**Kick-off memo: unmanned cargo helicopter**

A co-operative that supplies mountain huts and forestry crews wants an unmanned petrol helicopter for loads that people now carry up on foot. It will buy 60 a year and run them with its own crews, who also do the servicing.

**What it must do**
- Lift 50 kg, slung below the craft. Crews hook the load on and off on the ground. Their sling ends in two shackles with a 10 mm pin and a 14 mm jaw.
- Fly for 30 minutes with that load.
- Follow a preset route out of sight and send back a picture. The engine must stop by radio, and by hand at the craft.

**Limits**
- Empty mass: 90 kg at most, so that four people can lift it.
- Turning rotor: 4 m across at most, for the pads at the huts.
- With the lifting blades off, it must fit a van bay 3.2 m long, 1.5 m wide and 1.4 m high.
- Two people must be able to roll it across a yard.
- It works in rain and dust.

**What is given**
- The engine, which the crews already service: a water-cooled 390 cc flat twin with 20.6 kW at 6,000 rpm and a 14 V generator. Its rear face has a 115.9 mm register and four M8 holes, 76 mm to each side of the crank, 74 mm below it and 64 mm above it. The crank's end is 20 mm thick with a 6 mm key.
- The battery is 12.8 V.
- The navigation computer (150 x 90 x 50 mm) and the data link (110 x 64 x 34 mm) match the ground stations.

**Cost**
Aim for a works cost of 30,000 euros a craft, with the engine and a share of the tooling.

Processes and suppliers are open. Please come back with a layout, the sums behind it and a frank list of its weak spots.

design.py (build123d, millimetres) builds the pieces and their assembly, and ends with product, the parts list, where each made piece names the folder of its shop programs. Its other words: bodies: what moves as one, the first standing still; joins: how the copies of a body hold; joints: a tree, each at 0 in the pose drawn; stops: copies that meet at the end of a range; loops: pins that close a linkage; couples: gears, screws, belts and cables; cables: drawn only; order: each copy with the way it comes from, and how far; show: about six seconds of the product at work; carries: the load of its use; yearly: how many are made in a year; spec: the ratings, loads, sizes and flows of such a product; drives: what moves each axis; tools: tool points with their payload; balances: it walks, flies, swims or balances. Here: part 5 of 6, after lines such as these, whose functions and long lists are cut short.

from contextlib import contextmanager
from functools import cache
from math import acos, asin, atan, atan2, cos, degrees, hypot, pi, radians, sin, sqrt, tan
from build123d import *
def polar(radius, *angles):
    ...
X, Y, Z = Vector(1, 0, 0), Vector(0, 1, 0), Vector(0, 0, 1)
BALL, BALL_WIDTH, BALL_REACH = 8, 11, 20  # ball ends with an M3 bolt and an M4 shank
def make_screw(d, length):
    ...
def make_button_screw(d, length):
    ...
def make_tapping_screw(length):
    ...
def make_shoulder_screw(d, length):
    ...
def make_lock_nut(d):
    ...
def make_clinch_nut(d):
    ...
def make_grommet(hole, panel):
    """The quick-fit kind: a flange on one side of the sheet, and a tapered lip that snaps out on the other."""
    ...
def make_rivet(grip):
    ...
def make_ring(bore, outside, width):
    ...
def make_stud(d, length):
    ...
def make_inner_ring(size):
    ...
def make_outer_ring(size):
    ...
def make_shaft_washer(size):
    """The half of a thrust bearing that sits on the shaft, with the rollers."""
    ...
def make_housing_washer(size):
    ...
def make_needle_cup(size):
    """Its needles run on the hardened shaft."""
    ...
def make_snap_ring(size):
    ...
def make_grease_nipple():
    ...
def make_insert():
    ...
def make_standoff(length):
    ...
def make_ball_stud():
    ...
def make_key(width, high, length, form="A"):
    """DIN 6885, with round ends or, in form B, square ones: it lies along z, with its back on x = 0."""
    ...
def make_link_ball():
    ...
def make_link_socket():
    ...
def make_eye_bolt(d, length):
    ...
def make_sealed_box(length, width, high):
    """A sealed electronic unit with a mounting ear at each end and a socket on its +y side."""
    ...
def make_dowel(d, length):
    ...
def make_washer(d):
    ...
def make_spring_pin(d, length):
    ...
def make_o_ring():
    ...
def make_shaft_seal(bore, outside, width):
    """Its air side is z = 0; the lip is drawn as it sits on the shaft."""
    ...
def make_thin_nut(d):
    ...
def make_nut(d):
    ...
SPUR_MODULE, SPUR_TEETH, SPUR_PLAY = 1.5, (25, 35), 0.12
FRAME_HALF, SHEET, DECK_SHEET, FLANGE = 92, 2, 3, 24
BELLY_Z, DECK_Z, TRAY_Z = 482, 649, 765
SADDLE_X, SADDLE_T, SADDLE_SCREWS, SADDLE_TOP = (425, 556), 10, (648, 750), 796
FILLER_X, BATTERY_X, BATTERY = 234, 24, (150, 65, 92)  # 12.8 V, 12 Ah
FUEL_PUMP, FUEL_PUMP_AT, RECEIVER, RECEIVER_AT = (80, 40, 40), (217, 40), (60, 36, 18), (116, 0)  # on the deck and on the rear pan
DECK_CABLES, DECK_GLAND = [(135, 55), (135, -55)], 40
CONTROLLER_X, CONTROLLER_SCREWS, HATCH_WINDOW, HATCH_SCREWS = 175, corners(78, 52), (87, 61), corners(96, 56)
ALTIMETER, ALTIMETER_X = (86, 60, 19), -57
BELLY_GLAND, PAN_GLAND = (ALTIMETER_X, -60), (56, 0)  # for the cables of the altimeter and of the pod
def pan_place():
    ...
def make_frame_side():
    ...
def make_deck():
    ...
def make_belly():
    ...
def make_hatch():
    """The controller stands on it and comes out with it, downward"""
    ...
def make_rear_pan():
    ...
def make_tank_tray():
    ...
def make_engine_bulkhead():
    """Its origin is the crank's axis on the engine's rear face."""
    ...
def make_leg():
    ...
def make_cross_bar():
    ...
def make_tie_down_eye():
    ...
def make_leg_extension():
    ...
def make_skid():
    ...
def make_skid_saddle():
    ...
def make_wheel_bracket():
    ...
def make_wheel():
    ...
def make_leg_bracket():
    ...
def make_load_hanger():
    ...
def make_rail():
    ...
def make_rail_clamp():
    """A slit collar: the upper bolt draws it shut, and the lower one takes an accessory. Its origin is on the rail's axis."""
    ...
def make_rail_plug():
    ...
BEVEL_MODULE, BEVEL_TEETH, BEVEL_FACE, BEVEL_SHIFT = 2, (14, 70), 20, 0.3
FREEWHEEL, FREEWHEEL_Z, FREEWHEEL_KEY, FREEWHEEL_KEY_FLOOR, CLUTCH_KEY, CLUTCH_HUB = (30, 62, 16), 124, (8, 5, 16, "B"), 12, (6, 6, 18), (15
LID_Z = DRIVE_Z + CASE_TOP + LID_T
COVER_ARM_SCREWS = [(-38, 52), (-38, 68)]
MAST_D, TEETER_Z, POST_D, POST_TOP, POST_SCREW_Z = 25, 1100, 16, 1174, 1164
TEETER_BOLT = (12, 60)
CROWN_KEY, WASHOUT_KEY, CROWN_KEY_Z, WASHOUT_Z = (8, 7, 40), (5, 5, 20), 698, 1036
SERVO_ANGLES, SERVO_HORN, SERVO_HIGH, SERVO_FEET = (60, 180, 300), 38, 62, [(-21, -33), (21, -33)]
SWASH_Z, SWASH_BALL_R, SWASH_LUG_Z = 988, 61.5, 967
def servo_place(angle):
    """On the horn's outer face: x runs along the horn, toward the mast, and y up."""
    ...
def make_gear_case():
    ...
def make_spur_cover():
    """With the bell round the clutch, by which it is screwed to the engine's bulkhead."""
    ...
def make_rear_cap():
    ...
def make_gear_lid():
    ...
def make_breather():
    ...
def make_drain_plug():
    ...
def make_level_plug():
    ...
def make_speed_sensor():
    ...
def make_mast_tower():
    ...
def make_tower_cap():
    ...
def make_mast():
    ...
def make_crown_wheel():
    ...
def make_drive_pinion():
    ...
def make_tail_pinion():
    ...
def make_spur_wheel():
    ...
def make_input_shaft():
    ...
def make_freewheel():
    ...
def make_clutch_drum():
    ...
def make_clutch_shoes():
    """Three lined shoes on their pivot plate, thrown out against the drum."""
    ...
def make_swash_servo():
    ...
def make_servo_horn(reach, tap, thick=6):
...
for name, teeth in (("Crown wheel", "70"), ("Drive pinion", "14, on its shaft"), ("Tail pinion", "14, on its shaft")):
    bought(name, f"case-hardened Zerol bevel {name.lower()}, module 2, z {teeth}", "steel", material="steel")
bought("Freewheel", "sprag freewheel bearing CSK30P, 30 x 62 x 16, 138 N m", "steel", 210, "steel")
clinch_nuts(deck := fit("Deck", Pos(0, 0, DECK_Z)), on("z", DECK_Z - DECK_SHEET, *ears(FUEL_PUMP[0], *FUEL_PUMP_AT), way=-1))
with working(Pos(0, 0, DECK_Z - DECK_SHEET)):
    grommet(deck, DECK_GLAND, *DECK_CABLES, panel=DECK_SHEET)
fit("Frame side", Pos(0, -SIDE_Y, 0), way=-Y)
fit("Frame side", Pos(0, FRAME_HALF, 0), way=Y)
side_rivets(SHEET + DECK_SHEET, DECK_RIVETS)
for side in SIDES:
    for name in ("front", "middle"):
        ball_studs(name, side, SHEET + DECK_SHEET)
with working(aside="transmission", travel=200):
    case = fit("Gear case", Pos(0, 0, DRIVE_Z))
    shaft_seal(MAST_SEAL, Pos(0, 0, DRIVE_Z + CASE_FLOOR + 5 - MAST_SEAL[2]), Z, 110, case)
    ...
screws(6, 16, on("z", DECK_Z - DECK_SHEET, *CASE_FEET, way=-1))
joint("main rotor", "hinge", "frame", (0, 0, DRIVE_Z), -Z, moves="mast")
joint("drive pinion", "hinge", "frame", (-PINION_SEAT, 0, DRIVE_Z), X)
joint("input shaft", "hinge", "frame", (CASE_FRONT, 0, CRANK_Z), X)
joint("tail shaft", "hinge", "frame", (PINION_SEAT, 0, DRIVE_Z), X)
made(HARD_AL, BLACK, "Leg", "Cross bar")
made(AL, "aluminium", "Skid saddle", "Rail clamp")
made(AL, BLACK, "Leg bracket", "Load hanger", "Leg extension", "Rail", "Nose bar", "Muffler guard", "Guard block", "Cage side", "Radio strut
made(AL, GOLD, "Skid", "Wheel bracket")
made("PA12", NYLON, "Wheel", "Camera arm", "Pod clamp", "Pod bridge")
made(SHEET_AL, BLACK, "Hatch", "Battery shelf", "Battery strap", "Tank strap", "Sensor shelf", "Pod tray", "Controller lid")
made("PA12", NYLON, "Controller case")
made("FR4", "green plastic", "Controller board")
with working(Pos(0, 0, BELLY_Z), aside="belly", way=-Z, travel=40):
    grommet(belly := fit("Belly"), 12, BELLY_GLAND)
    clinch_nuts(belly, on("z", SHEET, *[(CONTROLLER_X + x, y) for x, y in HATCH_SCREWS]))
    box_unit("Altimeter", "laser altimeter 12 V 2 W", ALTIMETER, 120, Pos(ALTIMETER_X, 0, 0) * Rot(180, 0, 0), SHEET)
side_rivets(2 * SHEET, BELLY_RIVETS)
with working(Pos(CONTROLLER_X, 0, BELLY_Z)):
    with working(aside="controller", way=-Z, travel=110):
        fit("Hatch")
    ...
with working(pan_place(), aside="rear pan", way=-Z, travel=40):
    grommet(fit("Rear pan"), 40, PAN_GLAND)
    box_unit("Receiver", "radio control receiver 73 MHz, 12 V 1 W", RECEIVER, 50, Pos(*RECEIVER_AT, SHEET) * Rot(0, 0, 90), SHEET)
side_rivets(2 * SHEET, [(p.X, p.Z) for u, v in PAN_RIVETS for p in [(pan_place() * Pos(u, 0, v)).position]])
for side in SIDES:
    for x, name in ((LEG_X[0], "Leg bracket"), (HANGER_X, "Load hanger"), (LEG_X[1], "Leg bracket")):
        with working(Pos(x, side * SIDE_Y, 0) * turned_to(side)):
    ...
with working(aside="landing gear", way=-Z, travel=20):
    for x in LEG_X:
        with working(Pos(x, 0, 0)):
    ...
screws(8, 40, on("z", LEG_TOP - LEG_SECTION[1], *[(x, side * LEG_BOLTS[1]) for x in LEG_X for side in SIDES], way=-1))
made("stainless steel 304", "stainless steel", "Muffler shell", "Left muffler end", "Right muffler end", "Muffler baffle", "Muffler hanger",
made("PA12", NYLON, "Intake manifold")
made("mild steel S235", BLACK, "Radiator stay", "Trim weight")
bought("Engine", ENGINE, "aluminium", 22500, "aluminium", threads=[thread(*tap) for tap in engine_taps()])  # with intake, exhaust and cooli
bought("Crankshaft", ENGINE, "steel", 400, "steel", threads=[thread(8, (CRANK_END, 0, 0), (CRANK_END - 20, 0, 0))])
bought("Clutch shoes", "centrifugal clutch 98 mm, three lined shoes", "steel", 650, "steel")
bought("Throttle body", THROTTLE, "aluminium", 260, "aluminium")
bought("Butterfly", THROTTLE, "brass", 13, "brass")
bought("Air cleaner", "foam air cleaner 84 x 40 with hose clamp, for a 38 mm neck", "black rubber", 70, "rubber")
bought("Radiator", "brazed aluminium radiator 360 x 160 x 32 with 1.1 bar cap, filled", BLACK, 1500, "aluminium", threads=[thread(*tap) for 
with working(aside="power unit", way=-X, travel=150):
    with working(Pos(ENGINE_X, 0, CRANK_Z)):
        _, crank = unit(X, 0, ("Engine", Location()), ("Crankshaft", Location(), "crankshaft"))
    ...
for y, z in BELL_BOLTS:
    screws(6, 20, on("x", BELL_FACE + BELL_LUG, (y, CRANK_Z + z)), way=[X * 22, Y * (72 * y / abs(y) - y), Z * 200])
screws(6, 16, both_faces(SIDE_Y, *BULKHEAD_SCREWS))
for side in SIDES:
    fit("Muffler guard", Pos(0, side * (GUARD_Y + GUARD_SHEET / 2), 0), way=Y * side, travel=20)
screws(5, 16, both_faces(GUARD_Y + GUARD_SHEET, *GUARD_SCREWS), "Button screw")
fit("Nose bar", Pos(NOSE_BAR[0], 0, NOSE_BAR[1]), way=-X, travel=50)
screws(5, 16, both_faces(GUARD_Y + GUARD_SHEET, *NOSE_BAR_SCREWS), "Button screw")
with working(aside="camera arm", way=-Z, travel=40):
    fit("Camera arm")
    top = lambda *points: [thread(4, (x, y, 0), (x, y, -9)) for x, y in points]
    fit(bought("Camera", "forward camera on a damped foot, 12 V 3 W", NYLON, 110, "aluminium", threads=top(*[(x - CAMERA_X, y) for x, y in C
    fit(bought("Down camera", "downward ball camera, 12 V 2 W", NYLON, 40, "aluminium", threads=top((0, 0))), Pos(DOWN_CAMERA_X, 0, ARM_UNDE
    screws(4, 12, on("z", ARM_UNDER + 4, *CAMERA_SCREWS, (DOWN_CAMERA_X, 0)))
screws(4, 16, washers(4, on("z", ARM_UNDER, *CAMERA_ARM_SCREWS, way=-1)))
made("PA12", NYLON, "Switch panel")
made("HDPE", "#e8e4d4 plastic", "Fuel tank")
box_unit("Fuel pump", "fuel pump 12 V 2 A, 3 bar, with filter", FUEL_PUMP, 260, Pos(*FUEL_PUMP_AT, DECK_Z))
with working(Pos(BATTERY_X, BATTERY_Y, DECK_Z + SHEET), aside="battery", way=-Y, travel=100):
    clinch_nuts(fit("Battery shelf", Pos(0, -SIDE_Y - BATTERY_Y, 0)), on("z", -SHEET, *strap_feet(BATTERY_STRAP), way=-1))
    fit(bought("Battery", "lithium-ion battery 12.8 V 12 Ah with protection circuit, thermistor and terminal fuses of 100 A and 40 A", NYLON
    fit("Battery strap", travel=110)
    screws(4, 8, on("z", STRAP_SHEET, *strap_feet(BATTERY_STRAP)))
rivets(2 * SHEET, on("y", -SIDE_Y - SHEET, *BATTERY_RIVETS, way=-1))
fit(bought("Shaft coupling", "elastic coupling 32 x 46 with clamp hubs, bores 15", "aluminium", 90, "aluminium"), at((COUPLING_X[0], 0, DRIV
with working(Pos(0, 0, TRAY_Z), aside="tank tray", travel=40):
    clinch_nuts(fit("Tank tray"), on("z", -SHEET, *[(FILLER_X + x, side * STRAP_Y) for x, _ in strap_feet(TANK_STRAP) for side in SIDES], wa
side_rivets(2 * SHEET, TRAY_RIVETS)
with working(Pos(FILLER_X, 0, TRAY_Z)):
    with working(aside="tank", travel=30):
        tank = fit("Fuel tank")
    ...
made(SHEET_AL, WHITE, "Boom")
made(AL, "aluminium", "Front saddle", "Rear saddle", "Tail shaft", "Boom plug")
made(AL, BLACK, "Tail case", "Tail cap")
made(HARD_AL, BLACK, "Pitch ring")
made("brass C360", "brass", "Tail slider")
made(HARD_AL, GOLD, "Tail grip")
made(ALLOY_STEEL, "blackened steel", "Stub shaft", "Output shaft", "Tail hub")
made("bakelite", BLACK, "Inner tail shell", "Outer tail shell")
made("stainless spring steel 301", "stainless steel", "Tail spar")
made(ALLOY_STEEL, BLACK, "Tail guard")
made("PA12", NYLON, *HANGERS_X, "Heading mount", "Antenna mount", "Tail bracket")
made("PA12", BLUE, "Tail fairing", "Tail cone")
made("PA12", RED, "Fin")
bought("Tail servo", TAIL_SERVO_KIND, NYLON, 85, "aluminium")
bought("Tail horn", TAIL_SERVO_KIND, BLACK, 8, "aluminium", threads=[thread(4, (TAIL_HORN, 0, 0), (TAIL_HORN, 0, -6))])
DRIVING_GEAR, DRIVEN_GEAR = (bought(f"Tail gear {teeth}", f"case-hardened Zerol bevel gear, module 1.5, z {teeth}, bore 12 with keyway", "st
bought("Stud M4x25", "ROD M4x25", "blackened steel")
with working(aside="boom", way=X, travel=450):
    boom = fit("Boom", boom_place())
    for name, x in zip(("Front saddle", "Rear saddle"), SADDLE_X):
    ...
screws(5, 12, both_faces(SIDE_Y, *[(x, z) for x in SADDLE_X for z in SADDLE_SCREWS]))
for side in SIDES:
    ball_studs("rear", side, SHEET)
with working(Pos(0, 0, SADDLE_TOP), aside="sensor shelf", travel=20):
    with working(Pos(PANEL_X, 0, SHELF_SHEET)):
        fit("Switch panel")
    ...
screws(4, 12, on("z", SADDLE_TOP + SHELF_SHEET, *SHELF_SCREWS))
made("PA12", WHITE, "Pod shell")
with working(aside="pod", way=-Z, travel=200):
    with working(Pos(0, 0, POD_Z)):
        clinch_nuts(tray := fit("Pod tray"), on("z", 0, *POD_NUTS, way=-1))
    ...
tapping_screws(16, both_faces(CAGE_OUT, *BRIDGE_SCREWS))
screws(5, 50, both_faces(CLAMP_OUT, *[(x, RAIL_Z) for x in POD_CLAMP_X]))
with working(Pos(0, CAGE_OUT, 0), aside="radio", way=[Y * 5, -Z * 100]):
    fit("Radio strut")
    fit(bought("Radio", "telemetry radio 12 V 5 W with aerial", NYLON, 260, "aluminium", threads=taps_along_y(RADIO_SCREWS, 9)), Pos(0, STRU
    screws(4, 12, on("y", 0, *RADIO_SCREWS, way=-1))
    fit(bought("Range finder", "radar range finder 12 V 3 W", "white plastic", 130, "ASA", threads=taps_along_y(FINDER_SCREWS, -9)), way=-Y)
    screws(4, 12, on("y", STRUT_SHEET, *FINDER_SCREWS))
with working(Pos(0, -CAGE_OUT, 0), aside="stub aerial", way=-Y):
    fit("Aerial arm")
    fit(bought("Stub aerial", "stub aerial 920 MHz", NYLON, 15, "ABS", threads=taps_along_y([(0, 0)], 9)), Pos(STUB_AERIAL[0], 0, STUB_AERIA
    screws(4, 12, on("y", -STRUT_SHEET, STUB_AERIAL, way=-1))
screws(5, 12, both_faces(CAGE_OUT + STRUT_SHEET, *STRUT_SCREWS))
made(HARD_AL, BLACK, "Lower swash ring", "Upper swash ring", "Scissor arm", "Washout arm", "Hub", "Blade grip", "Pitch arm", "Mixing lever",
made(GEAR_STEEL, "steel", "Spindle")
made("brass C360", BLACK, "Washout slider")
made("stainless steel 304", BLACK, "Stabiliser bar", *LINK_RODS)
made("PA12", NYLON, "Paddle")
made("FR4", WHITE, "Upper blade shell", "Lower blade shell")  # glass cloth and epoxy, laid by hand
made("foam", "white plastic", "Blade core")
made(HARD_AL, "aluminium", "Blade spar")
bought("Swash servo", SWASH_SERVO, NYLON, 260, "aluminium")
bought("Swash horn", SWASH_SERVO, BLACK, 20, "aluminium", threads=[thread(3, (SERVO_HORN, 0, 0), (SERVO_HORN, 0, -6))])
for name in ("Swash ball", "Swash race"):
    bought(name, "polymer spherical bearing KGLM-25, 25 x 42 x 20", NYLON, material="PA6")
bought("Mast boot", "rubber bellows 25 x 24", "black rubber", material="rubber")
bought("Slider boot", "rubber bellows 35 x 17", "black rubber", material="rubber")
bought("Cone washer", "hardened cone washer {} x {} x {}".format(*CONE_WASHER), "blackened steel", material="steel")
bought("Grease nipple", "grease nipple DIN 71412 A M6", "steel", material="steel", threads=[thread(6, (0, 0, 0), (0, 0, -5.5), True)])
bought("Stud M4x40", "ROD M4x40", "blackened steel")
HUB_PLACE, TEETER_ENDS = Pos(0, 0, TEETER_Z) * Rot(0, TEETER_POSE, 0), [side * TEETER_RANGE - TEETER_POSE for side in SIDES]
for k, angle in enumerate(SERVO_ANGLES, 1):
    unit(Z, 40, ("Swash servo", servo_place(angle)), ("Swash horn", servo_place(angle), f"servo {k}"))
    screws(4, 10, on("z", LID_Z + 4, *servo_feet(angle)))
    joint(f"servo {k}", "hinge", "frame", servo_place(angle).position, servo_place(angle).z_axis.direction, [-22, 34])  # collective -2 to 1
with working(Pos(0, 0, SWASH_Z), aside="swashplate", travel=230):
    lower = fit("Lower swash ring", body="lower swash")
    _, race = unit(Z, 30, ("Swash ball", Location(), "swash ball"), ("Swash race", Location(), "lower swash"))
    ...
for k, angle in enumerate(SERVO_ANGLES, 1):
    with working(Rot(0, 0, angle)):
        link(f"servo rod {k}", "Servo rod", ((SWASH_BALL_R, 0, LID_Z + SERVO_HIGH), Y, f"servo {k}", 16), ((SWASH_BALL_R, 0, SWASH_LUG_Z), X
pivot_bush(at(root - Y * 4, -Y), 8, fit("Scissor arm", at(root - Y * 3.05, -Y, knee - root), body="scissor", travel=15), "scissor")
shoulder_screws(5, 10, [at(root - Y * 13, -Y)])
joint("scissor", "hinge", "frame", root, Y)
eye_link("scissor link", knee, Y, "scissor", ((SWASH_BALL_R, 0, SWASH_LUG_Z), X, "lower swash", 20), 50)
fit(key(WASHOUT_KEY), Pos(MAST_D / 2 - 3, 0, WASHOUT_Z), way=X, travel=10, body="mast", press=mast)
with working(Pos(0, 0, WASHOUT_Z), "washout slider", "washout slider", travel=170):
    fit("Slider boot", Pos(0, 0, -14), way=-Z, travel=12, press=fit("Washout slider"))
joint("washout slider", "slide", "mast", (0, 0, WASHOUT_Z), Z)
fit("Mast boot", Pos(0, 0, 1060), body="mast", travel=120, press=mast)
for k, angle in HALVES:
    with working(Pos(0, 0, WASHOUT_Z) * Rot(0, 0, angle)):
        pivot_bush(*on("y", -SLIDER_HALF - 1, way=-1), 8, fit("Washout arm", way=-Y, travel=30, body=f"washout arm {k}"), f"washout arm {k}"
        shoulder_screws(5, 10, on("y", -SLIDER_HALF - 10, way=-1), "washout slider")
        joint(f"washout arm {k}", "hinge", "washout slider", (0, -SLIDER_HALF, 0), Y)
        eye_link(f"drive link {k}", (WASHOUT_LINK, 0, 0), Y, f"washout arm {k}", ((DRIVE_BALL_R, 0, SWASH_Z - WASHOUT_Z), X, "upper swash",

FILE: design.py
with working(HUB_PLACE, "hub", "hub", travel=100):
    hub = fit("Hub")
    bush = bought("Teeter bush", "steel-backed PTFE bush {} x {} x {}, which runs dry".format(*TEETER_BUSH), "steel", material="steel")
    fit(bush, *[at((0, side * HUB_SLOT, 0), Y * side) for side in SIDES], travel=17, press=hub)
    dampers = [(side * DAMPER_X, DAMPER_Z) for side in SIDES]
    fit(ring("Rubber sleeve", 6, 20, 25, "rubber", "black rubber"), *on("y", -12.5, *dampers), way=-Z, travel=65)
    screws(6, 45, on("y", -HUB_HALF, *dampers, way=-1), "Button screw")
    for k, angle in HALVES:
        with working(Pos(0, 0, BLADE_RISE) * Rot(0, 0, angle), f"grip {k}"):
            with working(aside=f"grip {k}", way=X, travel=70):
                grip = fit("Blade grip")
                fit(needle_cup("HK2016.2RS"), at((GRIP_X[0], 0, 0), X), way=-X, travel=18, press=grip)
                thrust_bearing("81104", at((THRUST_X, 0, 0), X), "hub", f"grip {k}", 90)
                fit("Spindle", at((0, 0, 0), X, Z), travel=190, body="hub")
                fit(needle_cup("BK2816"), at((COLLAR[1] + 0.5, 0, 0), X), travel=70, press=grip)
                fit("Grease nipple", *on("y", GRIP_HALF, (NIPPLE_X, 0)), travel=10)
                fit(ring("Thrust washer", *GRIP_WASHER, "bronze", "bronze"), at((HUB_END, 0, 0), X), way=-X, travel=70, body="hub")
            fitted_bolt(SPINDLE_BOLT, *on("y", -SPINDLE_BOLT[1] / 2, (SPINDLE_BOLT_X, 0), way=-1), "hub")
            fit("Pitch arm", way=-Y, travel=20)
            screws(5, 25, on("y", ARM_Y[1], *ARM_SCREWS, way=-1))
            joint(f"blade pitch {k}", "hinge", "hub", (THRUST_X, 0, 0), -X, moves=f"grip {k}")
with working(HUB_PLACE, "mast"):
    washer_back = (TEETER_BOLT[1] - TEETER_SHIM[2]) / 2
    fit(ring("Thrust washer", *TEETER_WASHER, "bronze", "bronze"), *both_faces(washer_back - TEETER_WASHER[2]), travel=10)
    fit(ring("Shim", *TEETER_SHIM), *on("y", -washer_back, way=-1), travel=10)
    fitted_bolt(TEETER_BOLT, *on("y", -washer_back - TEETER_SHIM[2], way=-1))
    joint("teeter", "hinge", "mast", (0, 0, 0), Y, TEETER_ENDS, "hub")

with working(Pos(0, 0, BAR_Z), "mast"):
    with working(aside="stabiliser", travel=30):
        yoke = fit("Stabiliser yoke")
        for side in SIDES:
            pivot_bush(at(X * side * (SEESAW[0] + 1), X * side), 8, yoke)
        seesaw = fit("Seesaw", way=Y, travel=80, body="seesaw")
        shoulder_screws(5, 10, [at(X * side * (SEESAW[0] + 10), X * side) for side in SIDES], "seesaw")
        for side in SIDES:
            bearing("688", at(Y * side * (SEESAW[1] - 5), Y * side), "stabiliser bar", "seesaw", travel=10, housing=seesaw)
        bar = fit("Stabiliser bar", way=Y, travel=BAR_HALF + 70, body="stabiliser bar")
        for k, angle in HALVES:
            with working(Rot(0, 0, angle), "stabiliser bar"):
                fit(ring("Shim", 8, 10.5, 1), *on("y", -SEESAW[1], way=-1), travel=BAR_HALF)
                arm = fit("Paddle arm", way=-Y, travel=BAR_HALF + 10)
                fit(spring_pin(*ARM_PIN), *on("x", 12 - ARM_PIN[1], (-ARM_PIN_Y, 0)), travel=20, press=[arm, bar])
                fit("Bar sleeve", at((0, 0, 0), -Y), travel=BAR_HALF, glue=bar)
                fit("Paddle", Rot(0, 0, -90), way=-Y, travel=70)
                bolts(3, 20, PADDLE[0][3], on("z", PADDLE[0][3] / 2, *[(0, -y) for y in PADDLE_SCREWS]))
    screws(5, 16, on("y", -YOKE_HALF, (0, POST_SCREW_Z - BAR_Z), way=-1))
    joint("stabiliser rock", "hinge", "mast", (0, 0, 0), X, [-ROCK_RANGE, ROCK_RANGE], "seesaw", after={"teeter": 0})
    joint("paddle pitch", "hinge", "seesaw", (0, 0, 0), Y, moves="stabiliser bar")

for k, angle in HALVES:
    half = Rot(0, 0, angle)
    local = lambda place, *point: (place * half * Pos(*point)).position
    across, along, pitch_frame = (HUB_PLACE * half).y_axis.direction, half.x_axis.direction, HUB_PLACE * Pos(0, 0, BLADE_RISE)
    with working(pitch_frame * half, f"grip {k}"):
        lever = fit("Mixing lever", Pos(0, ARM_Y[1] - 0.05, 0), way=-Y, travel=10, body=f"mixing lever {k}")
        pivot_bush(*on("y", ARM_Y[1] - 0.5, way=-1), 5, lever, f"mixing lever {k}")
        shoulder_screws(5, 6, on("y", ARM_Y[1] - 6, way=-1))
        joint(f"mixing lever {k}", "hinge", f"grip {k}", (0, ARM_Y[1], 0), Y)
    short, long = (local(pitch_frame, x, ARM_Y[1] - 0.05 - MIXER_T - BALL_WIDTH / 2, 0) for x in MIXER_ENDS)
    link(f"mixer rod {k}", "Mixer rod", (short, -across, f"mixing lever {k}", 16), (local(Location(), *MIXER_BALL, SWASH_Z), -across, "upper swash", 20))
    link(f"seesaw link {k}", "Stud M4x40", (long, -across, f"mixing lever {k}", 16), (local(Location(), SEESAW[0] + BALL_WIDTH / 2, -SEESAW_LINK, BAR_Z), along, "seesaw", 16))
    link(f"paddle rod {k}", "Paddle rod", (local(Location(), -WASHOUT_ROD, 0, WASHOUT_Z), across, f"washout arm {k}", 25), (local(Location(), -WASHOUT_ROD, 0, BAR_Z), across, "stabiliser bar", 20), 3)
    with working(pitch_frame * half, f"grip {k}"):
        with working(aside=f"main blade {k}", way=X, travel=60):
            spar = fit("Blade spar")
            fit(ring("Blade bush", *BLADE_BUSH), Pos(BLADE_BOLT_X, 0, -BLADE_BUSH[2] / 2), travel=40, press=spar)
            inside_blade = [spar, fit("Blade core", way=Y, glue=spar)]
            fit("Upper blade shell", travel=40, glue=[*inside_blade, fit("Lower blade shell", way=-Z, travel=40, glue=inside_blade)])
        fit("Cone washer", *[at((BLADE_BOLT_X, 0, side * FORK_HALF), Z * side) for side in SIDES], travel=10)
        fitted_bolt(BLADE_BOLT, Pos(BLADE_BOLT_X, 0, BLADE_BOLT[1] / 2))
        bolts(4, 55, 2 * FORK_HALF, on("z", FORK_HALF, (LAG_PIN_X, 0)))


# ---------------------------------------------------------------- assembly: trim weight, covers and duct
made("ASA", WHITE, "Left cover", "Right cover")
made("PA12", NYLON, "Left grille", "Right grille", "Left cover arm", "Right cover arm", "Duct", "Hood", "Scoop")
made("PA12", NYLON, *[f"{hand} {name} socket" for hand in ("Left", "Right") for name in COVER_STUDS])
bought("Latch peg", "latch stud 5 mm, M4", NYLON, 1, "aluminium", threads=[thread(PEG_D, (0, 0, 0), (0, 0, -9), True)])
bought("Latch", "rubber draw latch, 32 mm", "black rubber", 5, "rubber EPDM")

fit("Trim weight", Pos(TRIM_AT[0], 0, TRIM_AT[1]), way=-X)
fit(bought("Thread lock screw M6x16", "ISO4762 M6x16", "blackened steel"), *both_faces(STAY_Y + 3, *trim_holes()), travel=18)  # precoated to DIN 267-27
for side, name in zip(SIDES, ("Left", "Right")):
    with working(aside=f"{name} cover arm", way=[Z * 3, Y * side * 150]):
        arm = fit(f"{name} cover arm")
        fit(bought("Insert M4", "INSERT M4x8"), *[place * Pos(0, 0, -COVER_WALL - 0.5) for place in cover_screws(COVER_SCREWS, side)], travel=12, press=arm)
    screws(4, 12, on("z", LID_Z + 6, *[(x, side * y) for x, y in COVER_ARM_SCREWS]))
for side, name in zip(SIDES, ("Left", "Right")):
    with working(aside=f"{name} cover", way=Y * side, travel=320):
        cover = fit(f"{name} cover")
        for stud in COVER_STUDS:
            fit(f"{name} {stud} socket", way=-Y * side, travel=200, glue=cover, snap=STUDS[stud, side])
        fit(f"{name} grille", way=-Y * side, travel=200)
        tapping_screws(9.5, cover_screws(GRILLE_SCREWS, side))
        bolts(4, 8, COVER_WALL + 0.5, cover_screws([CLIP_SCREW], side), "Button screw")
        pegs = [place * Pos(0, side * PEG_Y, 0) for place in latch_places()]
        fit("Latch peg", *pegs, travel=12)
        for peg in pegs:
            fit("Lock nut M4", peg * Pos(0, 0, -COVER_WALL - PEG_SEAT) * Rot(180, 0, 0), way=[-peg.z_axis.direction * 9, -Y * side * 60])
    screws(4, 10, cover_screws(COVER_SCREWS, side), "Button screw")
for k, place in enumerate(latch_places(), 1):
    fit("Latch", place, travel=12, snap=[f"Latch peg-{n}" for n in (k, k + len(latch_places()))])
with working(aside="duct", travel=120):
    duct = fit("Duct")
    fit("Hood", way=X, glue=duct)
    fit("Scoop", glue=duct)
with working(radiator_place()):
    screws(4, 12, on("z", DUCT_FLOOR, *DUCT_SCREWS), travel=90)


# ---------------------------------------------------------------- harness and hoses; their plugs, clips and hose clamps are left out
def cable(d, *points, finish="black rubber"):
    points = [Vector(p) for p in points]
    legs = [(b - a).normalized() for a, b in zip(points, points[1:])]
    return {"d": d, "finish": finish, "through": [["frame", numbers(p), numbers((a + b).normalized())] for p, a, b in zip(points, legs[:1] + legs, legs + legs[-1:])]}


def loom_socket(name, z):
    x, y = LOOMS[name]
    return CONTROLLER_X + x, y, BELLY_Z + CONTROLLER[2] + LID_SHEET + z


def tail(name, loom):
    """The wires inside the controller, from a socket in its lid to a plug on the board."""
    (x, y), (u, v) = BOARD_PLUGS[name], LOOMS[loom]
    return cable(4, loom_socket(loom, -17), loom_socket(loom, -20), (CONTROLLER_X + (x + u) / 2, (y + v) / 2, BELLY_Z + 32), (CONTROLLER_X + x, 0.9 * y, BELLY_Z + 32), (CONTROLLER_X + x, y, BELLY_Z + BOARD_Z + 13))


def loom(name):
    """From where its leads are taped together, round a loop that lets the controller down on its hatch and sheds water, to its plug."""
    (x, y, z), (u, v, w), way = LOOM_ENDS[name], loom_socket(name, LOOM_PLUG), 1 if name == "belly" else -1
    far = u + 100 * way
    return cable(16, (x, y, z), *[((x + far) / 2, y, z - 22), (far, y, z - 34), (far + 18 * way, (y + v) / 2, z - 8), (far - 10 * way, v, w + 36)], (u + 24 * way, v, w + 36), (u, v, w + 14), (u, v, w))


def through_deck(side, slot):
    """Through a grommet in the deck and into the loom under it."""
    (x, y), (u, v) = DECK_CABLES[side < 0], polar(11, 40 * slot)[0]
    return [(x + u, y + v, DECK_Z + 28), (x + u, y + v, DECK_Z + 8), (x + u, y + v, DECK_Z - 12), LOOM_ENDS["left" if side < 0 else "right"]]


def under_boom(y, drop):
    return [(x, y, boom_z(x) - boom_half(x) - drop - 5 * (x > 1580)) for x in (1760, 1600, 1400, 1000, 700, 620)] + [(580, y, 623), (565, y, 610), (545, y, 606), (450, 2 * y, 590), (370, 3 * y, 580)]


def over_engine(side):
    return [(x, side * y, z) for x, y, z in ((-462, 97, 694), (-448, 98, 680), (-420, 100, 690), (-380, 104, 735), (-330, 104, 754), (-195, 102, 770), (-165, 82, 766), (-140, 84, 725), (-90, 90, 682), (0, 90, 679), (90, 88, 678))]


def whip_feed(k):
    return (whip_place(*WHIPS[k]) * Pos(0, 0, WHIP_SOCKET + 5)).position + Y * WHIP[0] / 2


def on_receiver(u, v):
    return (pan_place() * Pos(RECEIVER_AT[0] + u, v, SHEET + RECEIVER[2] / 2)).position


def through_pan(u, v):
    return [(360, v, 555), *[(pan_place() * Pos(PAN_GLAND[0] + u, v, z)).position for z in (22, -22)]]


def to_data_link(k):
    """A camera's lead, for its power and its picture: along the right of the bay, through the rear pan, and into the pod."""
    return [(-425, 20 - 5 * k, 566), (-395, 85 - 4 * k, 562), (-300, 110 - 5 * k, 560), (-205, 72 - 5 * k, 538), (-140, 58 - 5 * k, 540), (60, 74, 530 - 6 * k), (280, 74, 530 - 6 * k),
            *through_pan(-4 - 3 * k, 10 - 19 * k), (434, 26, 422 - 5 * k), (478, 56, 404 - 5 * k), (536, 92, 412 - 4 * k), (548, 92 + 7 * k, 441), (564, 97 + 6 * k, 464), (628, 92, 463 - 7 * k)]


def servo_lead(angle):
    return [(servo_place(angle) * Pos(0, -30, z)).position for z in (-64, -74)]


def radiator_hose(spigot):
    return (radiator_place() * Pos(*spigot, -RADIATOR[2] - 20)).position


LOOM_ENDS = {"left": (*DECK_CABLES[1], DECK_Z - 36), "right": (*DECK_CABLES[0], DECK_Z - 36), "belly": (330, 0, 590)}
LOOM_PLUGS = {"left": ("battery", "panel", "engine", "servo 3", "height"), "right": ("regulator", "servo 1", "servo 2", "throttle", "attitude", "boom", "engine"), "belly": ("tail servo", "pod", "receiver", "height")}
PLUS, MINUS = [(BATTERY_X + x, BATTERY_Y + 22, DECK_Z + SHEET + BATTERY[2] + 7) for x in (-55, 55)]
PANEL_DROP = lambda y: [(PANEL_X - 14, y, SADDLE_TOP + 30), (PANEL_X - 14, y, SADDLE_TOP - 16), (350, y - 62, 725), (180, y - 72, 705)]


if __name__ == "__main__":
    assembly = Compound(children=[
        *[place * make_deck() for place in PLACES["Deck"]],  # Deck
        *[place * make_clinch_nut(4) for place in PLACES["Clinch nut M4"]],  # Clinch nut M4
        *[place * make_grommet(40, 3) for place in PLACES["Grommet 40x3"]],  # Grommet 40x3
        *[place * make_frame_side() for place in PLACES["Frame side"]],  # Frame side
        *[place * make_rivet(5) for place in PLACES["Rivet 4x5"]],  # Rivet 4x5
        *[place * make_standoff(60) for place in PLACES["Standoff M6x60"]],  # Standoff M6x60
        *[place * make_nut(6) for place in PLACES["Nut M6"]],  # Nut M6
        *[place * make_ball_stud() for place in PLACES["Ball stud"]],  # Ball stud
        *[place * make_standoff(30) for place in PLACES["Standoff M6x30"]],  # Standoff M6x30
        *[place * make_gear_case() for place in PLACES["Gear case"]],  # Gear case
        *[place * make_shaft_seal(30, 47, 7) for place in PLACES["Shaft seal 30x47x7"]],  # Shaft seal 30x47x7
        *[place * make_drain_plug() for place in PLACES["Drain plug"]],  # Drain plug
        *[place * make_level_plug() for place in PLACES["Level plug"]],  # Level plug
        *[place * make_dowel(6, 16) for place in PLACES["Dowel 6x16"]],  # Dowel 6x16
        *[place * make_mast() for place in PLACES["Mast"]],  # Mast
        *[place * make_key(8, 7, 40) for place in PLACES["Key 8x7x40"]],  # Key 8x7x40
        *[place * make_crown_wheel() for place in PLACES["Crown wheel"]],  # Crown wheel
        *[place * make_ring(25, 30, 12.5) for place in PLACES["Hardened sleeve 25x30x12.5"]],  # Hardened sleeve 25x30x12.5
        *[place * make_inner_ring("6205") for place in PLACES["Inner ring 6205"]],  # Inner ring 6205
        *[place * make_outer_ring("6205") for place in PLACES["Outer ring 6205"]],  # Outer ring 6205
        *[place * make_lock_nut(20) for place in PLACES["Lock nut M20"]],  # Lock nut M20
        *[place * make_drive_pinion() for place in PLACES["Drive pinion"]],  # Drive pinion
        *[place * make_inner_ring("NJ303") for place in PLACES["Inner ring NJ303"]],  # Inner ring NJ303
        *[place * make_outer_ring("NJ303") for place in PLACES["Outer ring NJ303"]],  # Outer ring NJ303
        *[place * make_key(5, 5, 18) for place in PLACES["Key 5x5x18"]],  # Key 5x5x18
        *[place * make_spur_wheel() for place in PLACES["Spur wheel"]],  # Spur wheel
        *[place * make_input_shaft() for place in PLACES["Input shaft"]],  # Input shaft
        *[place * make_inner_ring("6002") for place in PLACES["Inner ring 6002"]],  # Inner ring 6002
        *[place * make_outer_ring("6002") for place in PLACES["Outer ring 6002"]],  # Outer ring 6002
        *[place * make_spur_cover() for place in PLACES["Spur cover"]],  # Spur cover
        *[place * make_inner_ring("NJ202") for place in PLACES["Inner ring NJ202"]],  # Inner ring NJ202
        *[place * make_outer_ring("NJ202") for place in PLACES["Outer ring NJ202"]],  # Outer ring NJ202
        *[place * make_inner_ring("6906") for place in PLACES["Inner ring 6906"]],  # Inner ring 6906
        *[place * make_outer_ring("6906") for place in PLACES["Outer ring 6906"]],  # Outer ring 6906
        *[place * make_ring(30, 35, 8) for place in PLACES["Hardened sleeve 30x35x8"]],  # Hardened sleeve 30x35x8
        *[place * make_shaft_seal(35, 45, 7) for place in PLACES["Shaft seal 35x45x7"]],  # Shaft seal 35x45x7
        *[place * make_screw(5, 20) for place in PLACES["Screw M5x20"]],  # Screw M5x20
        *[place * make_key(*FREEWHEEL_KEY) for place in PLACES["Key 8x5x16"]],  # Key 8x5x16
        *[place * make_clutch_drum() for place in PLACES["Clutch drum"]],  # Clutch drum
        *[place * make_freewheel() for place in PLACES["Freewheel"]],  # Freewheel
        *[place * make_ring(6.4, 36, 2) for place in PLACES["End washer 6.4x36x2"]],  # End washer 6.4x36x2
        *[place * make_button_screw(6, 12) for place in PLACES["Button screw M6x12"]],  # Button screw M6x12
        *[place * make_tail_pinion() for place in PLACES["Tail pinion"]],  # Tail pinion
        *[place * make_inner_ring("6203") for place in PLACES["Inner ring 6203"]],  # Inner ring 6203
        *[place * make_outer_ring("6203") for place in PLACES["Outer ring 6203"]],  # Outer ring 6203
        *[place * make_rear_cap() for place in PLACES["Rear cap"]],  # Rear cap
        *[place * make_shaft_seal(15, 26, 7) for place in PLACES["Shaft seal 15x26x7"]],  # Shaft seal 15x26x7
        *[place * make_screw(4, 16) for place in PLACES["Screw M4x16"]],  # Screw M4x16
        *[place * make_dowel(5, 16) for place in PLACES["Dowel 5x16"]],  # Dowel 5x16
        *[place * make_gear_lid() for place in PLACES["Gear lid"]],  # Gear lid
        *[place * make_breather() for place in PLACES["Breather"]],  # Breather
        *[place * make_speed_sensor() for place in PLACES["Speed sensor"]],  # Speed sensor
        *[place * make_mast_tower() for place in PLACES["Mast tower"]],  # Mast tower
        *[place * make_screw(5, 12) for place in PLACES["Screw M5x12"]],  # Screw M5x12
        *[place * make_inner_ring("6005") for place in PLACES["Inner ring 6005"]],  # Inner ring 6005
        *[place * make_outer_ring("6005") for place in PLACES["Outer ring 6005"]],  # Outer ring 6005
        *[place * make_tower_cap() for place in PLACES["Tower cap"]],  # Tower cap
        *[place * make_screw(4, 12) for place in PLACES["Screw M4x12"]],  # Screw M4x12
        *[place * make_screw(6, 16) for place in PLACES["Screw M6x16"]],  # Screw M6x16
        *[place * make_belly() for place in PLACES["Belly"]],  # Belly
        *[place * make_grommet(12, 2) for place in PLACES["Grommet 12x2"]],  # Grommet 12x2
        *[place * make_sealed_box(*ALTIMETER) for place in PLACES["Altimeter"]],  # Altimeter
        *[place * make_lock_nut(4) for place in PLACES["Lock nut M4"]],  # Lock nut M4
        *[place * make_rivet(4) for place in PLACES["Rivet 4x4"]],  # Rivet 4x4
        *[place * make_hatch() for place in PLACES["Hatch"]],  # Hatch
        *[place * make_controller_case() for place in PLACES["Controller case"]],  # Controller case
        *[place * make_tapping_screw(13) for place in PLACES["Tapping screw 3.5x13"]],  # Tapping screw 3.5x13
        *[place * make_controller_board() for place in PLACES["Controller board"]],  # Controller board
        *[place * make_tapping_screw(9.5) for place in PLACES["Tapping screw 3.5x9.5"]],  # Tapping screw 3.5x9.5
        *[place * make_lid_seal() for place in PLACES["Lid seal"]],  # Lid seal
        *[place * make_controller_lid() for place in PLACES["Controller lid"]],  # Controller lid
        *[place * make_loom_socket() for place in PLACES["Loom socket"]],  # Loom socket
        *[place * make_thin_nut(24) for place in PLACES["Thin nut M24"]],  # Thin nut M24
        *[place * make_button_screw(4, 8) for place in PLACES["Button screw M4x8"]],  # Button screw M4x8
        *[place * make_rear_pan() for place in PLACES["Rear pan"]],  # Rear pan
        *[place * make_grommet(40, 2) for place in PLACES["Grommet 40x2"]],  # Grommet 40x2
        *[place * make_sealed_box(*RECEIVER) for place in PLACES["Receiver"]],  # Receiver
        *[place * make_leg_bracket() for place in PLACES["Leg bracket"]],  # Leg bracket
        *[place * make_screw(6, 25) for place in PLACES["Screw M6x25"]],  # Screw M6x25
        *[place * make_lock_nut(6) for place in PLACES["Lock nut M6"]],  # Lock nut M6
        *[place * make_load_hanger() for place in PLACES["Load hanger"]],  # Load hanger
        *[place * make_rail() for place in PLACES["Rail"]],  # Rail
        *[place * make_screw(5, 35) for place in PLACES["Screw M5x35"]],  # Screw M5x35
        *[place * make_guard_block() for place in PLACES["Guard block"]],  # Guard block
        *[place * make_screw(5, 40) for place in PLACES["Screw M5x40"]],  # Screw M5x40
        *[place * make_lock_nut(5) for place in PLACES["Lock nut M5"]],  # Lock nut M5
        *[place * make_rail_clamp() for place in PLACES["Rail clamp"]],  # Rail clamp
        *[place * make_screw(4, 35) for place in PLACES["Screw M4x35"]],  # Screw M4x35
        *[place * make_pod_clamp() for place in PLACES["Pod clamp"]],  # Pod clamp
        *[place * make_rail_plug() for place in PLACES["Rail plug"]],  # Rail plug
        *[place * make_cross_bar() for place in PLACES["Cross bar"]],  # Cross bar
        *[place * make_leg() for place in PLACES["Leg"]],  # Leg
        *[place * make_button_screw(6, 30) for place in PLACES["Button screw M6x30"]],  # Button screw M6x30
        *[place * make_tie_down_eye() for place in PLACES["Tie-down eye"]],  # Tie-down eye
        *[place * make_skid() for place in PLACES["Skid"]],  # Skid
        *[place * make_leg_extension() for place in PLACES["Leg extension"]],  # Leg extension
        *[place * make_skid_saddle() for place in PLACES["Skid saddle"]],  # Skid saddle
        *[place * make_ring(6.2, 8, 24) for place in PLACES["Spacer 6.2x8x24"]],  # Spacer 6.2x8x24
        *[place * make_button_screw(6, 35) for place in PLACES["Button screw M6x35"]],  # Button screw M6x35
        *[place * make_ring(5.2, 7, 20) for place in PLACES["Spacer 5.2x7x20"]],  # Spacer 5.2x7x20
        *[place * make_wheel_bracket() for place in PLACES["Wheel bracket"]],  # Wheel bracket
        *[place * make_wheel() for place in PLACES["Wheel"]],  # Wheel
        *[place * make_ring(6.2, 8, 20) for place in PLACES["Spacer 6.2x8x20"]],  # Spacer 6.2x8x20
        *[place * make_button_screw(5, 35) for place in PLACES["Button screw M5x35"]],  # Button screw M5x35
        *[place * make_screw(8, 40) for place in PLACES["Screw M8x40"]],  # Screw M8x40
        *[place * make_engine() for place in PLACES["Engine"]],  # Engine
        *[place * make_crankshaft() for place in PLACES["Crankshaft"]],  # Crankshaft
        *[place * make_key(6, 6, 18) for place in PLACES["Key 6x6x18"]],  # Key 6x6x18
        *[place * make_clutch_shoes() for place in PLACES["Clutch shoes"]],  # Clutch shoes
        *[place * make_ring(8.4, 26, 2) for place in PLACES["End washer 8.4x26x2"]],  # End washer 8.4x26x2
        *[place * make_screw(8, 16) for place in PLACES["Screw M8x16"]],  # Screw M8x16
        *[place * make_engine_bulkhead() for place in PLACES["Engine bulkhead"]],  # Engine bulkhead
        *[place * make_screw(8, 30) for place in PLACES["Screw M8x30"]],  # Screw M8x30
        *[place * make_muffler_shell() for place in PLACES["Muffler shell"]],  # Muffler shell
        *[place * make_muffler_baffle() for place in PLACES["Muffler baffle"]],  # Muffler baffle
        *[place * make_left_muffler_end() for place in PLACES["Left muffler end"]],  # Left muffler end
        *[place * make_right_muffler_end() for place in PLACES["Right muffler end"]],  # Right muffler end
        *[place * make_tail_pipe() for place in PLACES["Tail pipe"]],  # Tail pipe
        *[place * make_muffler_hanger() for place in PLACES["Muffler hanger"]],  # Muffler hanger
        *[place * make_left_pipe() for place in PLACES["Left pipe"]],  # Left pipe
        *[place * make_pipe_flange() for place in PLACES["Pipe flange"]],  # Pipe flange
        *[place * make_right_pipe() for place in PLACES["Right pipe"]],  # Right pipe
        *[place * make_exhaust_gasket() for place in PLACES["Exhaust gasket"]],  # Exhaust gasket
        *[place * make_screw(6, 12) for place in PLACES["Screw M6x12"]],  # Screw M6x12
        *[place * make_intake_manifold() for place in PLACES["Intake manifold"]],  # Intake manifold
        *[place * make_o_ring() for place in PLACES["O ring"]],  # O ring
        *[place * make_ring(6.2, 8, 8) for place in PLACES["Spacer 6.2x8x8"]],  # Spacer 6.2x8x8
        *[place * make_washer(6) for place in PLACES["Washer M6"]],  # Washer M6
        *[place * make_screw(6, 20) for place in PLACES["Screw M6x20"]],  # Screw M6x20
        *[place * make_throttle_body() for place in PLACES["Throttle body"]],  # Throttle body
        *[place * make_butterfly() for place in PLACES["Butterfly"]],  # Butterfly
        *[place * make_air_cleaner() for place in PLACES["Air cleaner"]],  # Air cleaner
        *[place * make_radiator() for place in PLACES["Radiator"]],  # Radiator
        *[place * make_radiator_stay() for place in PLACES["Radiator stay"]],  # Radiator stay
        *[place * make_trim_weight() for place in PLACES["Trim weight"]],  # Trim weight
        *[place * make_screw(6, 16) for place in PLACES["Thread lock screw M6x16"]],  # Thread lock screw M6x16
        *[place * make_sealed_box(*STAY_UNITS["Engine controller"]) for place in PLACES["Engine controller"]],  # Engine controller
        *[place * make_sealed_box(*STAY_UNITS["Regulator"]) for place in PLACES["Regulator"]],  # Regulator
        *[place * make_muffler_guard() for place in PLACES["Muffler guard"]],  # Muffler guard
        *[place * make_button_screw(5, 16) for place in PLACES["Button screw M5x16"]],  # Button screw M5x16
        *[place * make_nose_bar() for place in PLACES["Nose bar"]],  # Nose bar
        *[place * make_camera_arm() for place in PLACES["Camera arm"]],  # Camera arm
        *[place * make_camera() for place in PLACES["Camera"]],  # Camera
        *[place * make_down_camera() for place in PLACES["Down camera"]],  # Down camera
        *[place * make_washer(4) for place in PLACES["Washer M4"]],  # Washer M4
        *[place * make_sealed_box(*FUEL_PUMP) for place in PLACES["Fuel pump"]],  # Fuel pump
        *[place * make_screw(4, 8) for place in PLACES["Screw M4x8"]],  # Screw M4x8
        *[place * make_battery_shelf() for place in PLACES["Battery shelf"]],  # Battery shelf
        *[place * make_battery() for place in PLACES["Battery"]],  # Battery
        *[place * make_battery_strap() for place in PLACES["Battery strap"]],  # Battery strap
        *[place * make_shaft_coupling() for place in PLACES["Shaft coupling"]],  # Shaft coupling
        *[place * make_tank_tray() for place in PLACES["Tank tray"]],  # Tank tray
        *[place * make_fuel_tank() for place in PLACES["Fuel tank"]],  # Fuel tank
        *[place * make_fuel_outlet() for place in PLACES["Fuel outlet"]],  # Fuel outlet
        *[place * make_tank_strap() for place in PLACES["Tank strap"]],  # Tank strap
        *[place * make_fuel_cap() for place in PLACES["Fuel cap"]],  # Fuel cap
        *[place * make_boom() for place in PLACES["Boom"]],  # Boom
        *[place * make_front_saddle() for place in PLACES["Front saddle"]],  # Front saddle
        *[place * make_button_screw(4, 10) for place in PLACES["Button screw M4x10"]],  # Button screw M4x10
        *[place * make_rear_saddle() for place in PLACES["Rear saddle"]],  # Rear saddle
        *[place * make_tail_shaft() for place in PLACES["Tail shaft"]],  # Tail shaft
        *[place * make_hanger("Front hanger") for place in PLACES["Front hanger"]],  # Front hanger
        *[place * make_inner_ring("6902") for place in PLACES["Inner ring 6902"]],  # Inner ring 6902
        *[place * make_outer_ring("6902") for place in PLACES["Outer ring 6902"]],  # Outer ring 6902
        *[place * make_hanger("Middle hanger") for place in PLACES["Middle hanger"]],  # Middle hanger
        *[place * make_hanger("Rear hanger") for place in PLACES["Rear hanger"]],  # Rear hanger
        *[place * make_stub_shaft() for place in PLACES["Stub shaft"]],  # Stub shaft
        *[place * make_spring_pin(4, 16) for place in PLACES["Spring pin 4x16"]],  # Spring pin 4x16
        *[place * make_boom_plug() for place in PLACES["Boom plug"]],  # Boom plug
        *[place * make_inner_ring("6901") for place in PLACES["Inner ring 6901"]],  # Inner ring 6901
        *[place * make_outer_ring("6901") for place in PLACES["Outer ring 6901"]],  # Outer ring 6901
        *[place * make_ring(12, 16, 2) for place in PLACES["Shim 12x16x2"]],  # Shim 12x16x2
        *[place * make_key(4, 4, 10) for place in PLACES["Key 4x4x10"]],  # Key 4x4x10
        *[place * make_tail_gear(24) for place in PLACES["Tail gear 24"]],  # Tail gear 24
        *[place * make_heading_mount() for place in PLACES["Heading mount"]],  # Heading mount
        *[place * make_rivet(3) for place in PLACES["Rivet 4x3"]],  # Rivet 4x3
        *[place * make_heading_sensor() for place in PLACES["Heading sensor"]],  # Heading sensor
        *[place * make_antenna_mount() for place in PLACES["Antenna mount"]],  # Antenna mount
        *[place * make_satellite_antenna() for place in PLACES["Satellite antenna"]],  # Satellite antenna
        *[place * make_tapping_screw(19) for place in PLACES["Tapping screw 3.5x19"]],  # Tapping screw 3.5x19
        *[place * make_tail_fairing() for place in PLACES["Tail fairing"]],  # Tail fairing
        *[place * make_tail_case() for place in PLACES["Tail case"]],  # Tail case

        *[place * make_output_shaft() for place in PLACES["Output shaft"]],  # Output shaft
        *[place * make_tail_gear(20) for place in PLACES["Tail gear 20"]],  # Tail gear 20
        *[place * make_tail_cap() for place in PLACES["Tail cap"]],  # Tail cap
        *[place * make_screw(4, 14) for place in PLACES["Screw M4x14"]],  # Screw M4x14
        *[place * make_tail_bracket() for place in PLACES["Tail bracket"]],  # Tail bracket
        *[place * make_tail_servo() for place in PLACES["Tail servo"]],  # Tail servo
        *[place * make_servo_horn(TAIL_HORN, 4) for place in PLACES["Tail horn"]],  # Tail horn
        *[place * make_screw(3, 8) for place in PLACES["Screw M3x8"]],  # Screw M3x8
        *[place * make_tail_slider() for place in PLACES["Tail slider"]],  # Tail slider
        *[place * make_pitch_ring() for place in PLACES["Pitch ring"]],  # Pitch ring
        *[place * make_inner_ring("6804") for place in PLACES["Inner ring 6804"]],  # Inner ring 6804
        *[place * make_outer_ring("6804") for place in PLACES["Outer ring 6804"]],  # Outer ring 6804
        *[place * make_snap_ring("SB32") for place in PLACES["Snap ring SB32"]],  # Snap ring SB32
        *[place * make_snap_ring("SW20") for place in PLACES["Snap ring SW20"]],  # Snap ring SW20
        *[place * make_eye_bolt(4, 40) for place in PLACES["Eye bolt M4x40"]],  # Eye bolt M4x40
        *[place * make_link_socket() for place in PLACES["Link socket"]],  # Link socket
        *[place * make_link_ball() for place in PLACES["Link ball"]],  # Link ball
        *[place * make_shoulder_screw(5, 6) for place in PLACES["Shoulder screw 5x6"]],  # Shoulder screw 5x6
        *[place * make_screw(3, 20) for place in PLACES["Screw M3x20"]],  # Screw M3x20
        *[place * make_tail_hub() for place in PLACES["Tail hub"]],  # Tail hub
        *[place * make_spring_pin(4, 20) for place in PLACES["Spring pin 4x20"]],  # Spring pin 4x20
        *[place * make_tail_grip() for place in PLACES["Tail grip"]],  # Tail grip
        *[place * make_inner_ring("688") for place in PLACES["Inner ring 688"]],  # Inner ring 688
        *[place * make_outer_ring("688") for place in PLACES["Outer ring 688"]],  # Outer ring 688
        *[place * make_shaft_washer("AX816") for place in PLACES["Shaft washer AX816"]],  # Shaft washer AX816
        *[place * make_housing_washer("AX816") for place in PLACES["Housing washer AX816"]],  # Housing washer AX816
        *[place * make_ring(*TAIL_END_WASHER) for place in PLACES["Hardened washer 5.3x10.5x2"]],  # Hardened washer 5.3x10.5x2
        *[place * make_ring(*TAIL_SPACER) for place in PLACES["Shim 8x13x0.5"]],  # Shim 8x13x0.5
        *[place * make_washer(5) for place in PLACES["Washer M5"]],  # Washer M5
        *[place * make_stud(4, 25) for place in PLACES["Stud M4x25"]],  # Stud M4x25
        *[place * make_tail_spar() for place in PLACES["Tail spar"]],  # Tail spar
        *[place * make_ring(6, 9, 16) for place in PLACES["Blade bush 6x9x16"]],  # Blade bush 6x9x16
        *[place * make_tail_shell(-1) for place in PLACES["Outer tail shell"]],  # Outer tail shell
        *[place * make_tail_shell(1) for place in PLACES["Inner tail shell"]],  # Inner tail shell
        *[place * make_shoulder_screw(6, 25) for place in PLACES["Shoulder screw 6x25"]],  # Shoulder screw 6x25
        *[place * make_tail_cone() for place in PLACES["Tail cone"]],  # Tail cone
        *[place * make_fin() for place in PLACES["Fin"]],  # Fin
        *[place * make_tail_guard() for place in PLACES["Tail guard"]],  # Tail guard
        *[place * make_ring(6.5, 16, 154) for place in PLACES["Rubber sleeve 6.5x16x154"]],  # Rubber sleeve 6.5x16x154
        *[place * make_cable_tie() for place in PLACES["Cable tie"]],  # Cable tie
        *[place * make_whip_aerial() for place in PLACES["Whip aerial"]],  # Whip aerial
        *[place * make_aerial_tip() for place in PLACES["Aerial tip"]],  # Aerial tip
        *[place * make_standoff(15) for place in PLACES["Standoff M6x15"]],  # Standoff M6x15
        *[place * make_switch_panel() for place in PLACES["Switch panel"]],  # Switch panel
        *[place * make_stop_button() for place in PLACES["Stop button"]],  # Stop button
        *[place * make_thin_nut(16) for place in PLACES["Thin nut M16"]],  # Thin nut M16
        *[place * make_starter_button() for place in PLACES["Starter button"]],  # Starter button
        *[place * make_thin_nut(12) for place in PLACES["Thin nut M12"]],  # Thin nut M12
        *[place * make_main_switch() for place in PLACES["Main switch"]],  # Main switch
        *[place * make_thin_nut(6) for place in PLACES["Thin nut M6"]],  # Thin nut M6
        *[place * make_sensor_shelf() for place in PLACES["Sensor shelf"]],  # Sensor shelf
        *[place * make_gel_mount() for place in PLACES["Gel mount"]],  # Gel mount
        *[place * make_attitude_sensor() for place in PLACES["Attitude sensor"]],  # Attitude sensor
        *[place * make_pod_tray() for place in PLACES["Pod tray"]],  # Pod tray
        *[place * make_grommet(16, 2) for place in PLACES["Grommet 16x2"]],  # Grommet 16x2
        *[place * make_grommet(20, 2) for place in PLACES["Grommet 20x2"]],  # Grommet 20x2
        *[place * make_cage_side() for place in PLACES["Cage side"]],  # Cage side
        *[place * make_clinch_nut(5) for place in PLACES["Clinch nut M5"]],  # Clinch nut M5
        *[place * make_rivet(6) for place in PLACES["Rivet 4x6"]],  # Rivet 4x6
        *[place * make_sealed_box(*POD_UNITS["Navigation computer"][0]) for place in PLACES["Navigation computer"]],  # Navigation computer
        *[place * make_sealed_box(*POD_UNITS["Data link"][0]) for place in PLACES["Data link"]],  # Data link
        *[place * make_pod_shell() for place in PLACES["Pod shell"]],  # Pod shell
        *[place * make_pod_bridge() for place in PLACES["Pod bridge"]],  # Pod bridge
        *[place * make_tapping_screw(16) for place in PLACES["Tapping screw 3.5x16"]],  # Tapping screw 3.5x16
        *[place * make_screw(5, 50) for place in PLACES["Screw M5x50"]],  # Screw M5x50
        *[place * make_radio_strut() for place in PLACES["Radio strut"]],  # Radio strut
        *[place * make_radio() for place in PLACES["Radio"]],  # Radio
        *[place * make_range_finder() for place in PLACES["Range finder"]],  # Range finder
        *[place * make_aerial_arm() for place in PLACES["Aerial arm"]],  # Aerial arm
        *[place * make_stub_aerial() for place in PLACES["Stub aerial"]],  # Stub aerial
        *[place * make_swash_servo() for place in PLACES["Swash servo"]],  # Swash servo
        *[place * make_servo_horn(SERVO_HORN, 3) for place in PLACES["Swash horn"]],  # Swash horn
        *[place * make_screw(4, 10) for place in PLACES["Screw M4x10"]],  # Screw M4x10
        *[place * make_lower_swash_ring() for place in PLACES["Lower swash ring"]],  # Lower swash ring
        *[place * make_swash_ball() for place in PLACES["Swash ball"]],  # Swash ball
        *[place * make_swash_race() for place in PLACES["Swash race"]],  # Swash race
        *[place * make_inner_ring("6810") for place in PLACES["Inner ring 6810"]],  # Inner ring 6810
        *[place * make_outer_ring("6810") for place in PLACES["Outer ring 6810"]],  # Outer ring 6810
        *[place * make_upper_swash_ring() for place in PLACES["Upper swash ring"]],  # Upper swash ring
        *[place * make_link_rod("Servo rod") for place in PLACES["Servo rod"]],  # Servo rod
        *[place * make_screw(3, 16) for place in PLACES["Screw M3x16"]],  # Screw M3x16
        *[place * make_scissor_arm() for place in PLACES["Scissor arm"]],  # Scissor arm
        *[place * make_ring(5, 7, 8) for place in PLACES["Wrapped bush 5x7x8"]],  # Wrapped bush 5x7x8
        *[place * make_shoulder_screw(5, 10) for place in PLACES["Shoulder screw 5x10"]],  # Shoulder screw 5x10
        *[place * make_eye_bolt(4, 50) for place in PLACES["Eye bolt M4x50"]],  # Eye bolt M4x50
        *[place * make_key(5, 5, 20) for place in PLACES["Key 5x5x20"]],  # Key 5x5x20
        *[place * make_washout_slider() for place in PLACES["Washout slider"]],  # Washout slider
        *[place * make_slider_boot() for place in PLACES["Slider boot"]],  # Slider boot
        *[place * make_mast_boot() for place in PLACES["Mast boot"]],  # Mast boot
        *[place * make_washout_arm() for place in PLACES["Washout arm"]],  # Washout arm
        *[place * make_hub() for place in PLACES["Hub"]],  # Hub
        *[place * make_ring(*TEETER_BUSH) for place in PLACES["Teeter bush"]],  # Teeter bush
        *[place * make_ring(6, 20, 25) for place in PLACES["Rubber sleeve 6x20x25"]],  # Rubber sleeve 6x20x25
        *[place * make_button_screw(6, 45) for place in PLACES["Button screw M6x45"]],  # Button screw M6x45
        *[place * make_blade_grip() for place in PLACES["Blade grip"]],  # Blade grip
        *[place * make_needle_cup("HK2016.2RS") for place in PLACES["Needle bearing HK2016.2RS"]],  # Needle bearing HK2016.2RS
        *[place * make_shaft_washer("81104") for place in PLACES["Shaft washer 81104"]],  # Shaft washer 81104
        *[place * make_housing_washer("81104") for place in PLACES["Housing washer 81104"]],  # Housing washer 81104
        *[place * make_spindle() for place in PLACES["Spindle"]],  # Spindle
        *[place * make_needle_cup("BK2816") for place in PLACES["Needle bearing BK2816"]],  # Needle bearing BK2816
        *[place * make_grease_nipple() for place in PLACES["Grease nipple"]],  # Grease nipple
        *[place * make_ring(21, 32, 1.5) for place in PLACES["Thrust washer 21x32x1.5"]],  # Thrust washer 21x32x1.5
        *[place * make_shoulder_screw(10, 35) for place in PLACES["Shoulder screw 10x35"]],  # Shoulder screw 10x35
        *[place * make_lock_nut(8) for place in PLACES["Lock nut M8"]],  # Lock nut M8
        *[place * make_pitch_arm() for place in PLACES["Pitch arm"]],  # Pitch arm
        *[place * make_screw(5, 25) for place in PLACES["Screw M5x25"]],  # Screw M5x25
        *[place * make_ring(*TEETER_WASHER) for place in PLACES["Thrust washer 12x24x1.5"]],  # Thrust washer 12x24x1.5
        *[place * make_ring(*TEETER_SHIM) for place in PLACES["Shim 12x18x1"]],  # Shim 12x18x1
        *[place * make_shoulder_screw(12, 60) for place in PLACES["Shoulder screw 12x60"]],  # Shoulder screw 12x60
        *[place * make_lock_nut(10) for place in PLACES["Lock nut M10"]],  # Lock nut M10
        *[place * make_stabiliser_yoke() for place in PLACES["Stabiliser yoke"]],  # Stabiliser yoke
        *[place * make_seesaw() for place in PLACES["Seesaw"]],  # Seesaw
        *[place * make_stabiliser_bar() for place in PLACES["Stabiliser bar"]],  # Stabiliser bar
        *[place * make_ring(8, 10.5, 1) for place in PLACES["Shim 8x10.5x1"]],  # Shim 8x10.5x1
        *[place * make_paddle_arm() for place in PLACES["Paddle arm"]],  # Paddle arm
        *[place * make_spring_pin(3, 18) for place in PLACES["Spring pin 3x18"]],  # Spring pin 3x18
        *[place * make_bar_sleeve() for place in PLACES["Bar sleeve"]],  # Bar sleeve
        *[place * make_paddle() for place in PLACES["Paddle"]],  # Paddle
        *[place * make_lock_nut(3) for place in PLACES["Lock nut M3"]],  # Lock nut M3
        *[place * make_screw(5, 16) for place in PLACES["Screw M5x16"]],  # Screw M5x16
        *[place * make_mixing_lever() for place in PLACES["Mixing lever"]],  # Mixing lever
        *[place * make_ring(5, 7, 5) for place in PLACES["Wrapped bush 5x7x5"]],  # Wrapped bush 5x7x5
        *[place * make_link_rod("Mixer rod") for place in PLACES["Mixer rod"]],  # Mixer rod
        *[place * make_stud(4, 40) for place in PLACES["Stud M4x40"]],  # Stud M4x40
        *[place * make_link_rod("Paddle rod") for place in PLACES["Paddle rod"]],  # Paddle rod
        *[place * make_screw(3, 25) for place in PLACES["Screw M3x25"]],  # Screw M3x25
        *[place * make_blade_spar() for place in PLACES["Blade spar"]],  # Blade spar
        *[place * make_ring(12, 18, 35) for place in PLACES["Blade bush 12x18x35"]],  # Blade bush 12x18x35
        *[place * make_blade_core() for place in PLACES["Blade core"]],  # Blade core
        *[place * make_blade_shell(-1) for place in PLACES["Lower blade shell"]],  # Lower blade shell
        *[place * make_blade_shell(1) for place in PLACES["Upper blade shell"]],  # Upper blade shell
        *[place * make_cone_washer() for place in PLACES["Cone washer"]],  # Cone washer
        *[place * make_shoulder_screw(12, 55) for place in PLACES["Shoulder screw 12x55"]],  # Shoulder screw 12x55
        *[place * make_screw(4, 55) for place in PLACES["Screw M4x55"]],  # Screw M4x55
        *[place * make_left_cover_arm() for place in PLACES["Left cover arm"]],  # Left cover arm
        *[place * make_insert() for place in PLACES["Insert M4"]],  # Insert M4
        *[place * make_right_cover_arm() for place in PLACES["Right cover arm"]],  # Right cover arm
        *[place * make_left_cover() for place in PLACES["Left cover"]],  # Left cover
        *[place * make_cover_socket("nose", -1) for place in PLACES["Left nose socket"]],  # Left nose socket
        *[place * make_cover_socket("front", -1) for place in PLACES["Left front socket"]],  # Left front socket
        *[place * make_cover_socket("middle", -1) for place in PLACES["Left middle socket"]],  # Left middle socket
        *[place * make_cover_socket("rear", -1) for place in PLACES["Left rear socket"]],  # Left rear socket
        *[place * make_left_grille() for place in PLACES["Left grille"]],  # Left grille
        *[place * make_latch_peg() for place in PLACES["Latch peg"]],  # Latch peg
        *[place * make_right_cover() for place in PLACES["Right cover"]],  # Right cover
        *[place * make_cover_socket("nose", 1) for place in PLACES["Right nose socket"]],  # Right nose socket
        *[place * make_cover_socket("front", 1) for place in PLACES["Right front socket"]],  # Right front socket
        *[place * make_cover_socket("middle", 1) for place in PLACES["Right middle socket"]],  # Right middle socket
        *[place * make_cover_socket("rear", 1) for place in PLACES["Right rear socket"]],  # Right rear socket
        *[place * make_right_grille() for place in PLACES["Right grille"]],  # Right grille
        *[place * make_latch() for place in PLACES["Latch"]],  # Latch
        *[place * make_duct() for place in PLACES["Duct"]],  # Duct
        *[place * make_hood() for place in PLACES["Hood"]],  # Hood
        *[place * make_scoop() for place in PLACES["Scoop"]],  # Scoop
    ])

SPUR_RATIO, BEVEL_RATIO = SPUR_TEETH[1] / SPUR_TEETH[0], BEVEL_TEETH[1] / BEVEL_TEETH[0]


def flight(turns, servos, tail, throttle, seconds):
    controls = {f"servo {k}": angle for k, angle in enumerate(servos, 1)} | {"tail servo": tail, "throttle": throttle, "teeter": 0, "stabiliser rock": 0}
    return {"move": {"main rotor": 360 * turns, **controls}, "seconds": seconds, "steady": True}


product = {
    "name": "Unmanned cargo helicopter", "yearly": 60, "balances": True,
    "pieces": PIECES, "bodies": BODIES, "joins": JOINS, "joints": JOINTS, "loops": LOOPS, "order": ORDER,
    "stops": [{"joint": "teeter", "at": end, "between": [hub, mast]} for end in TEETER_ENDS],
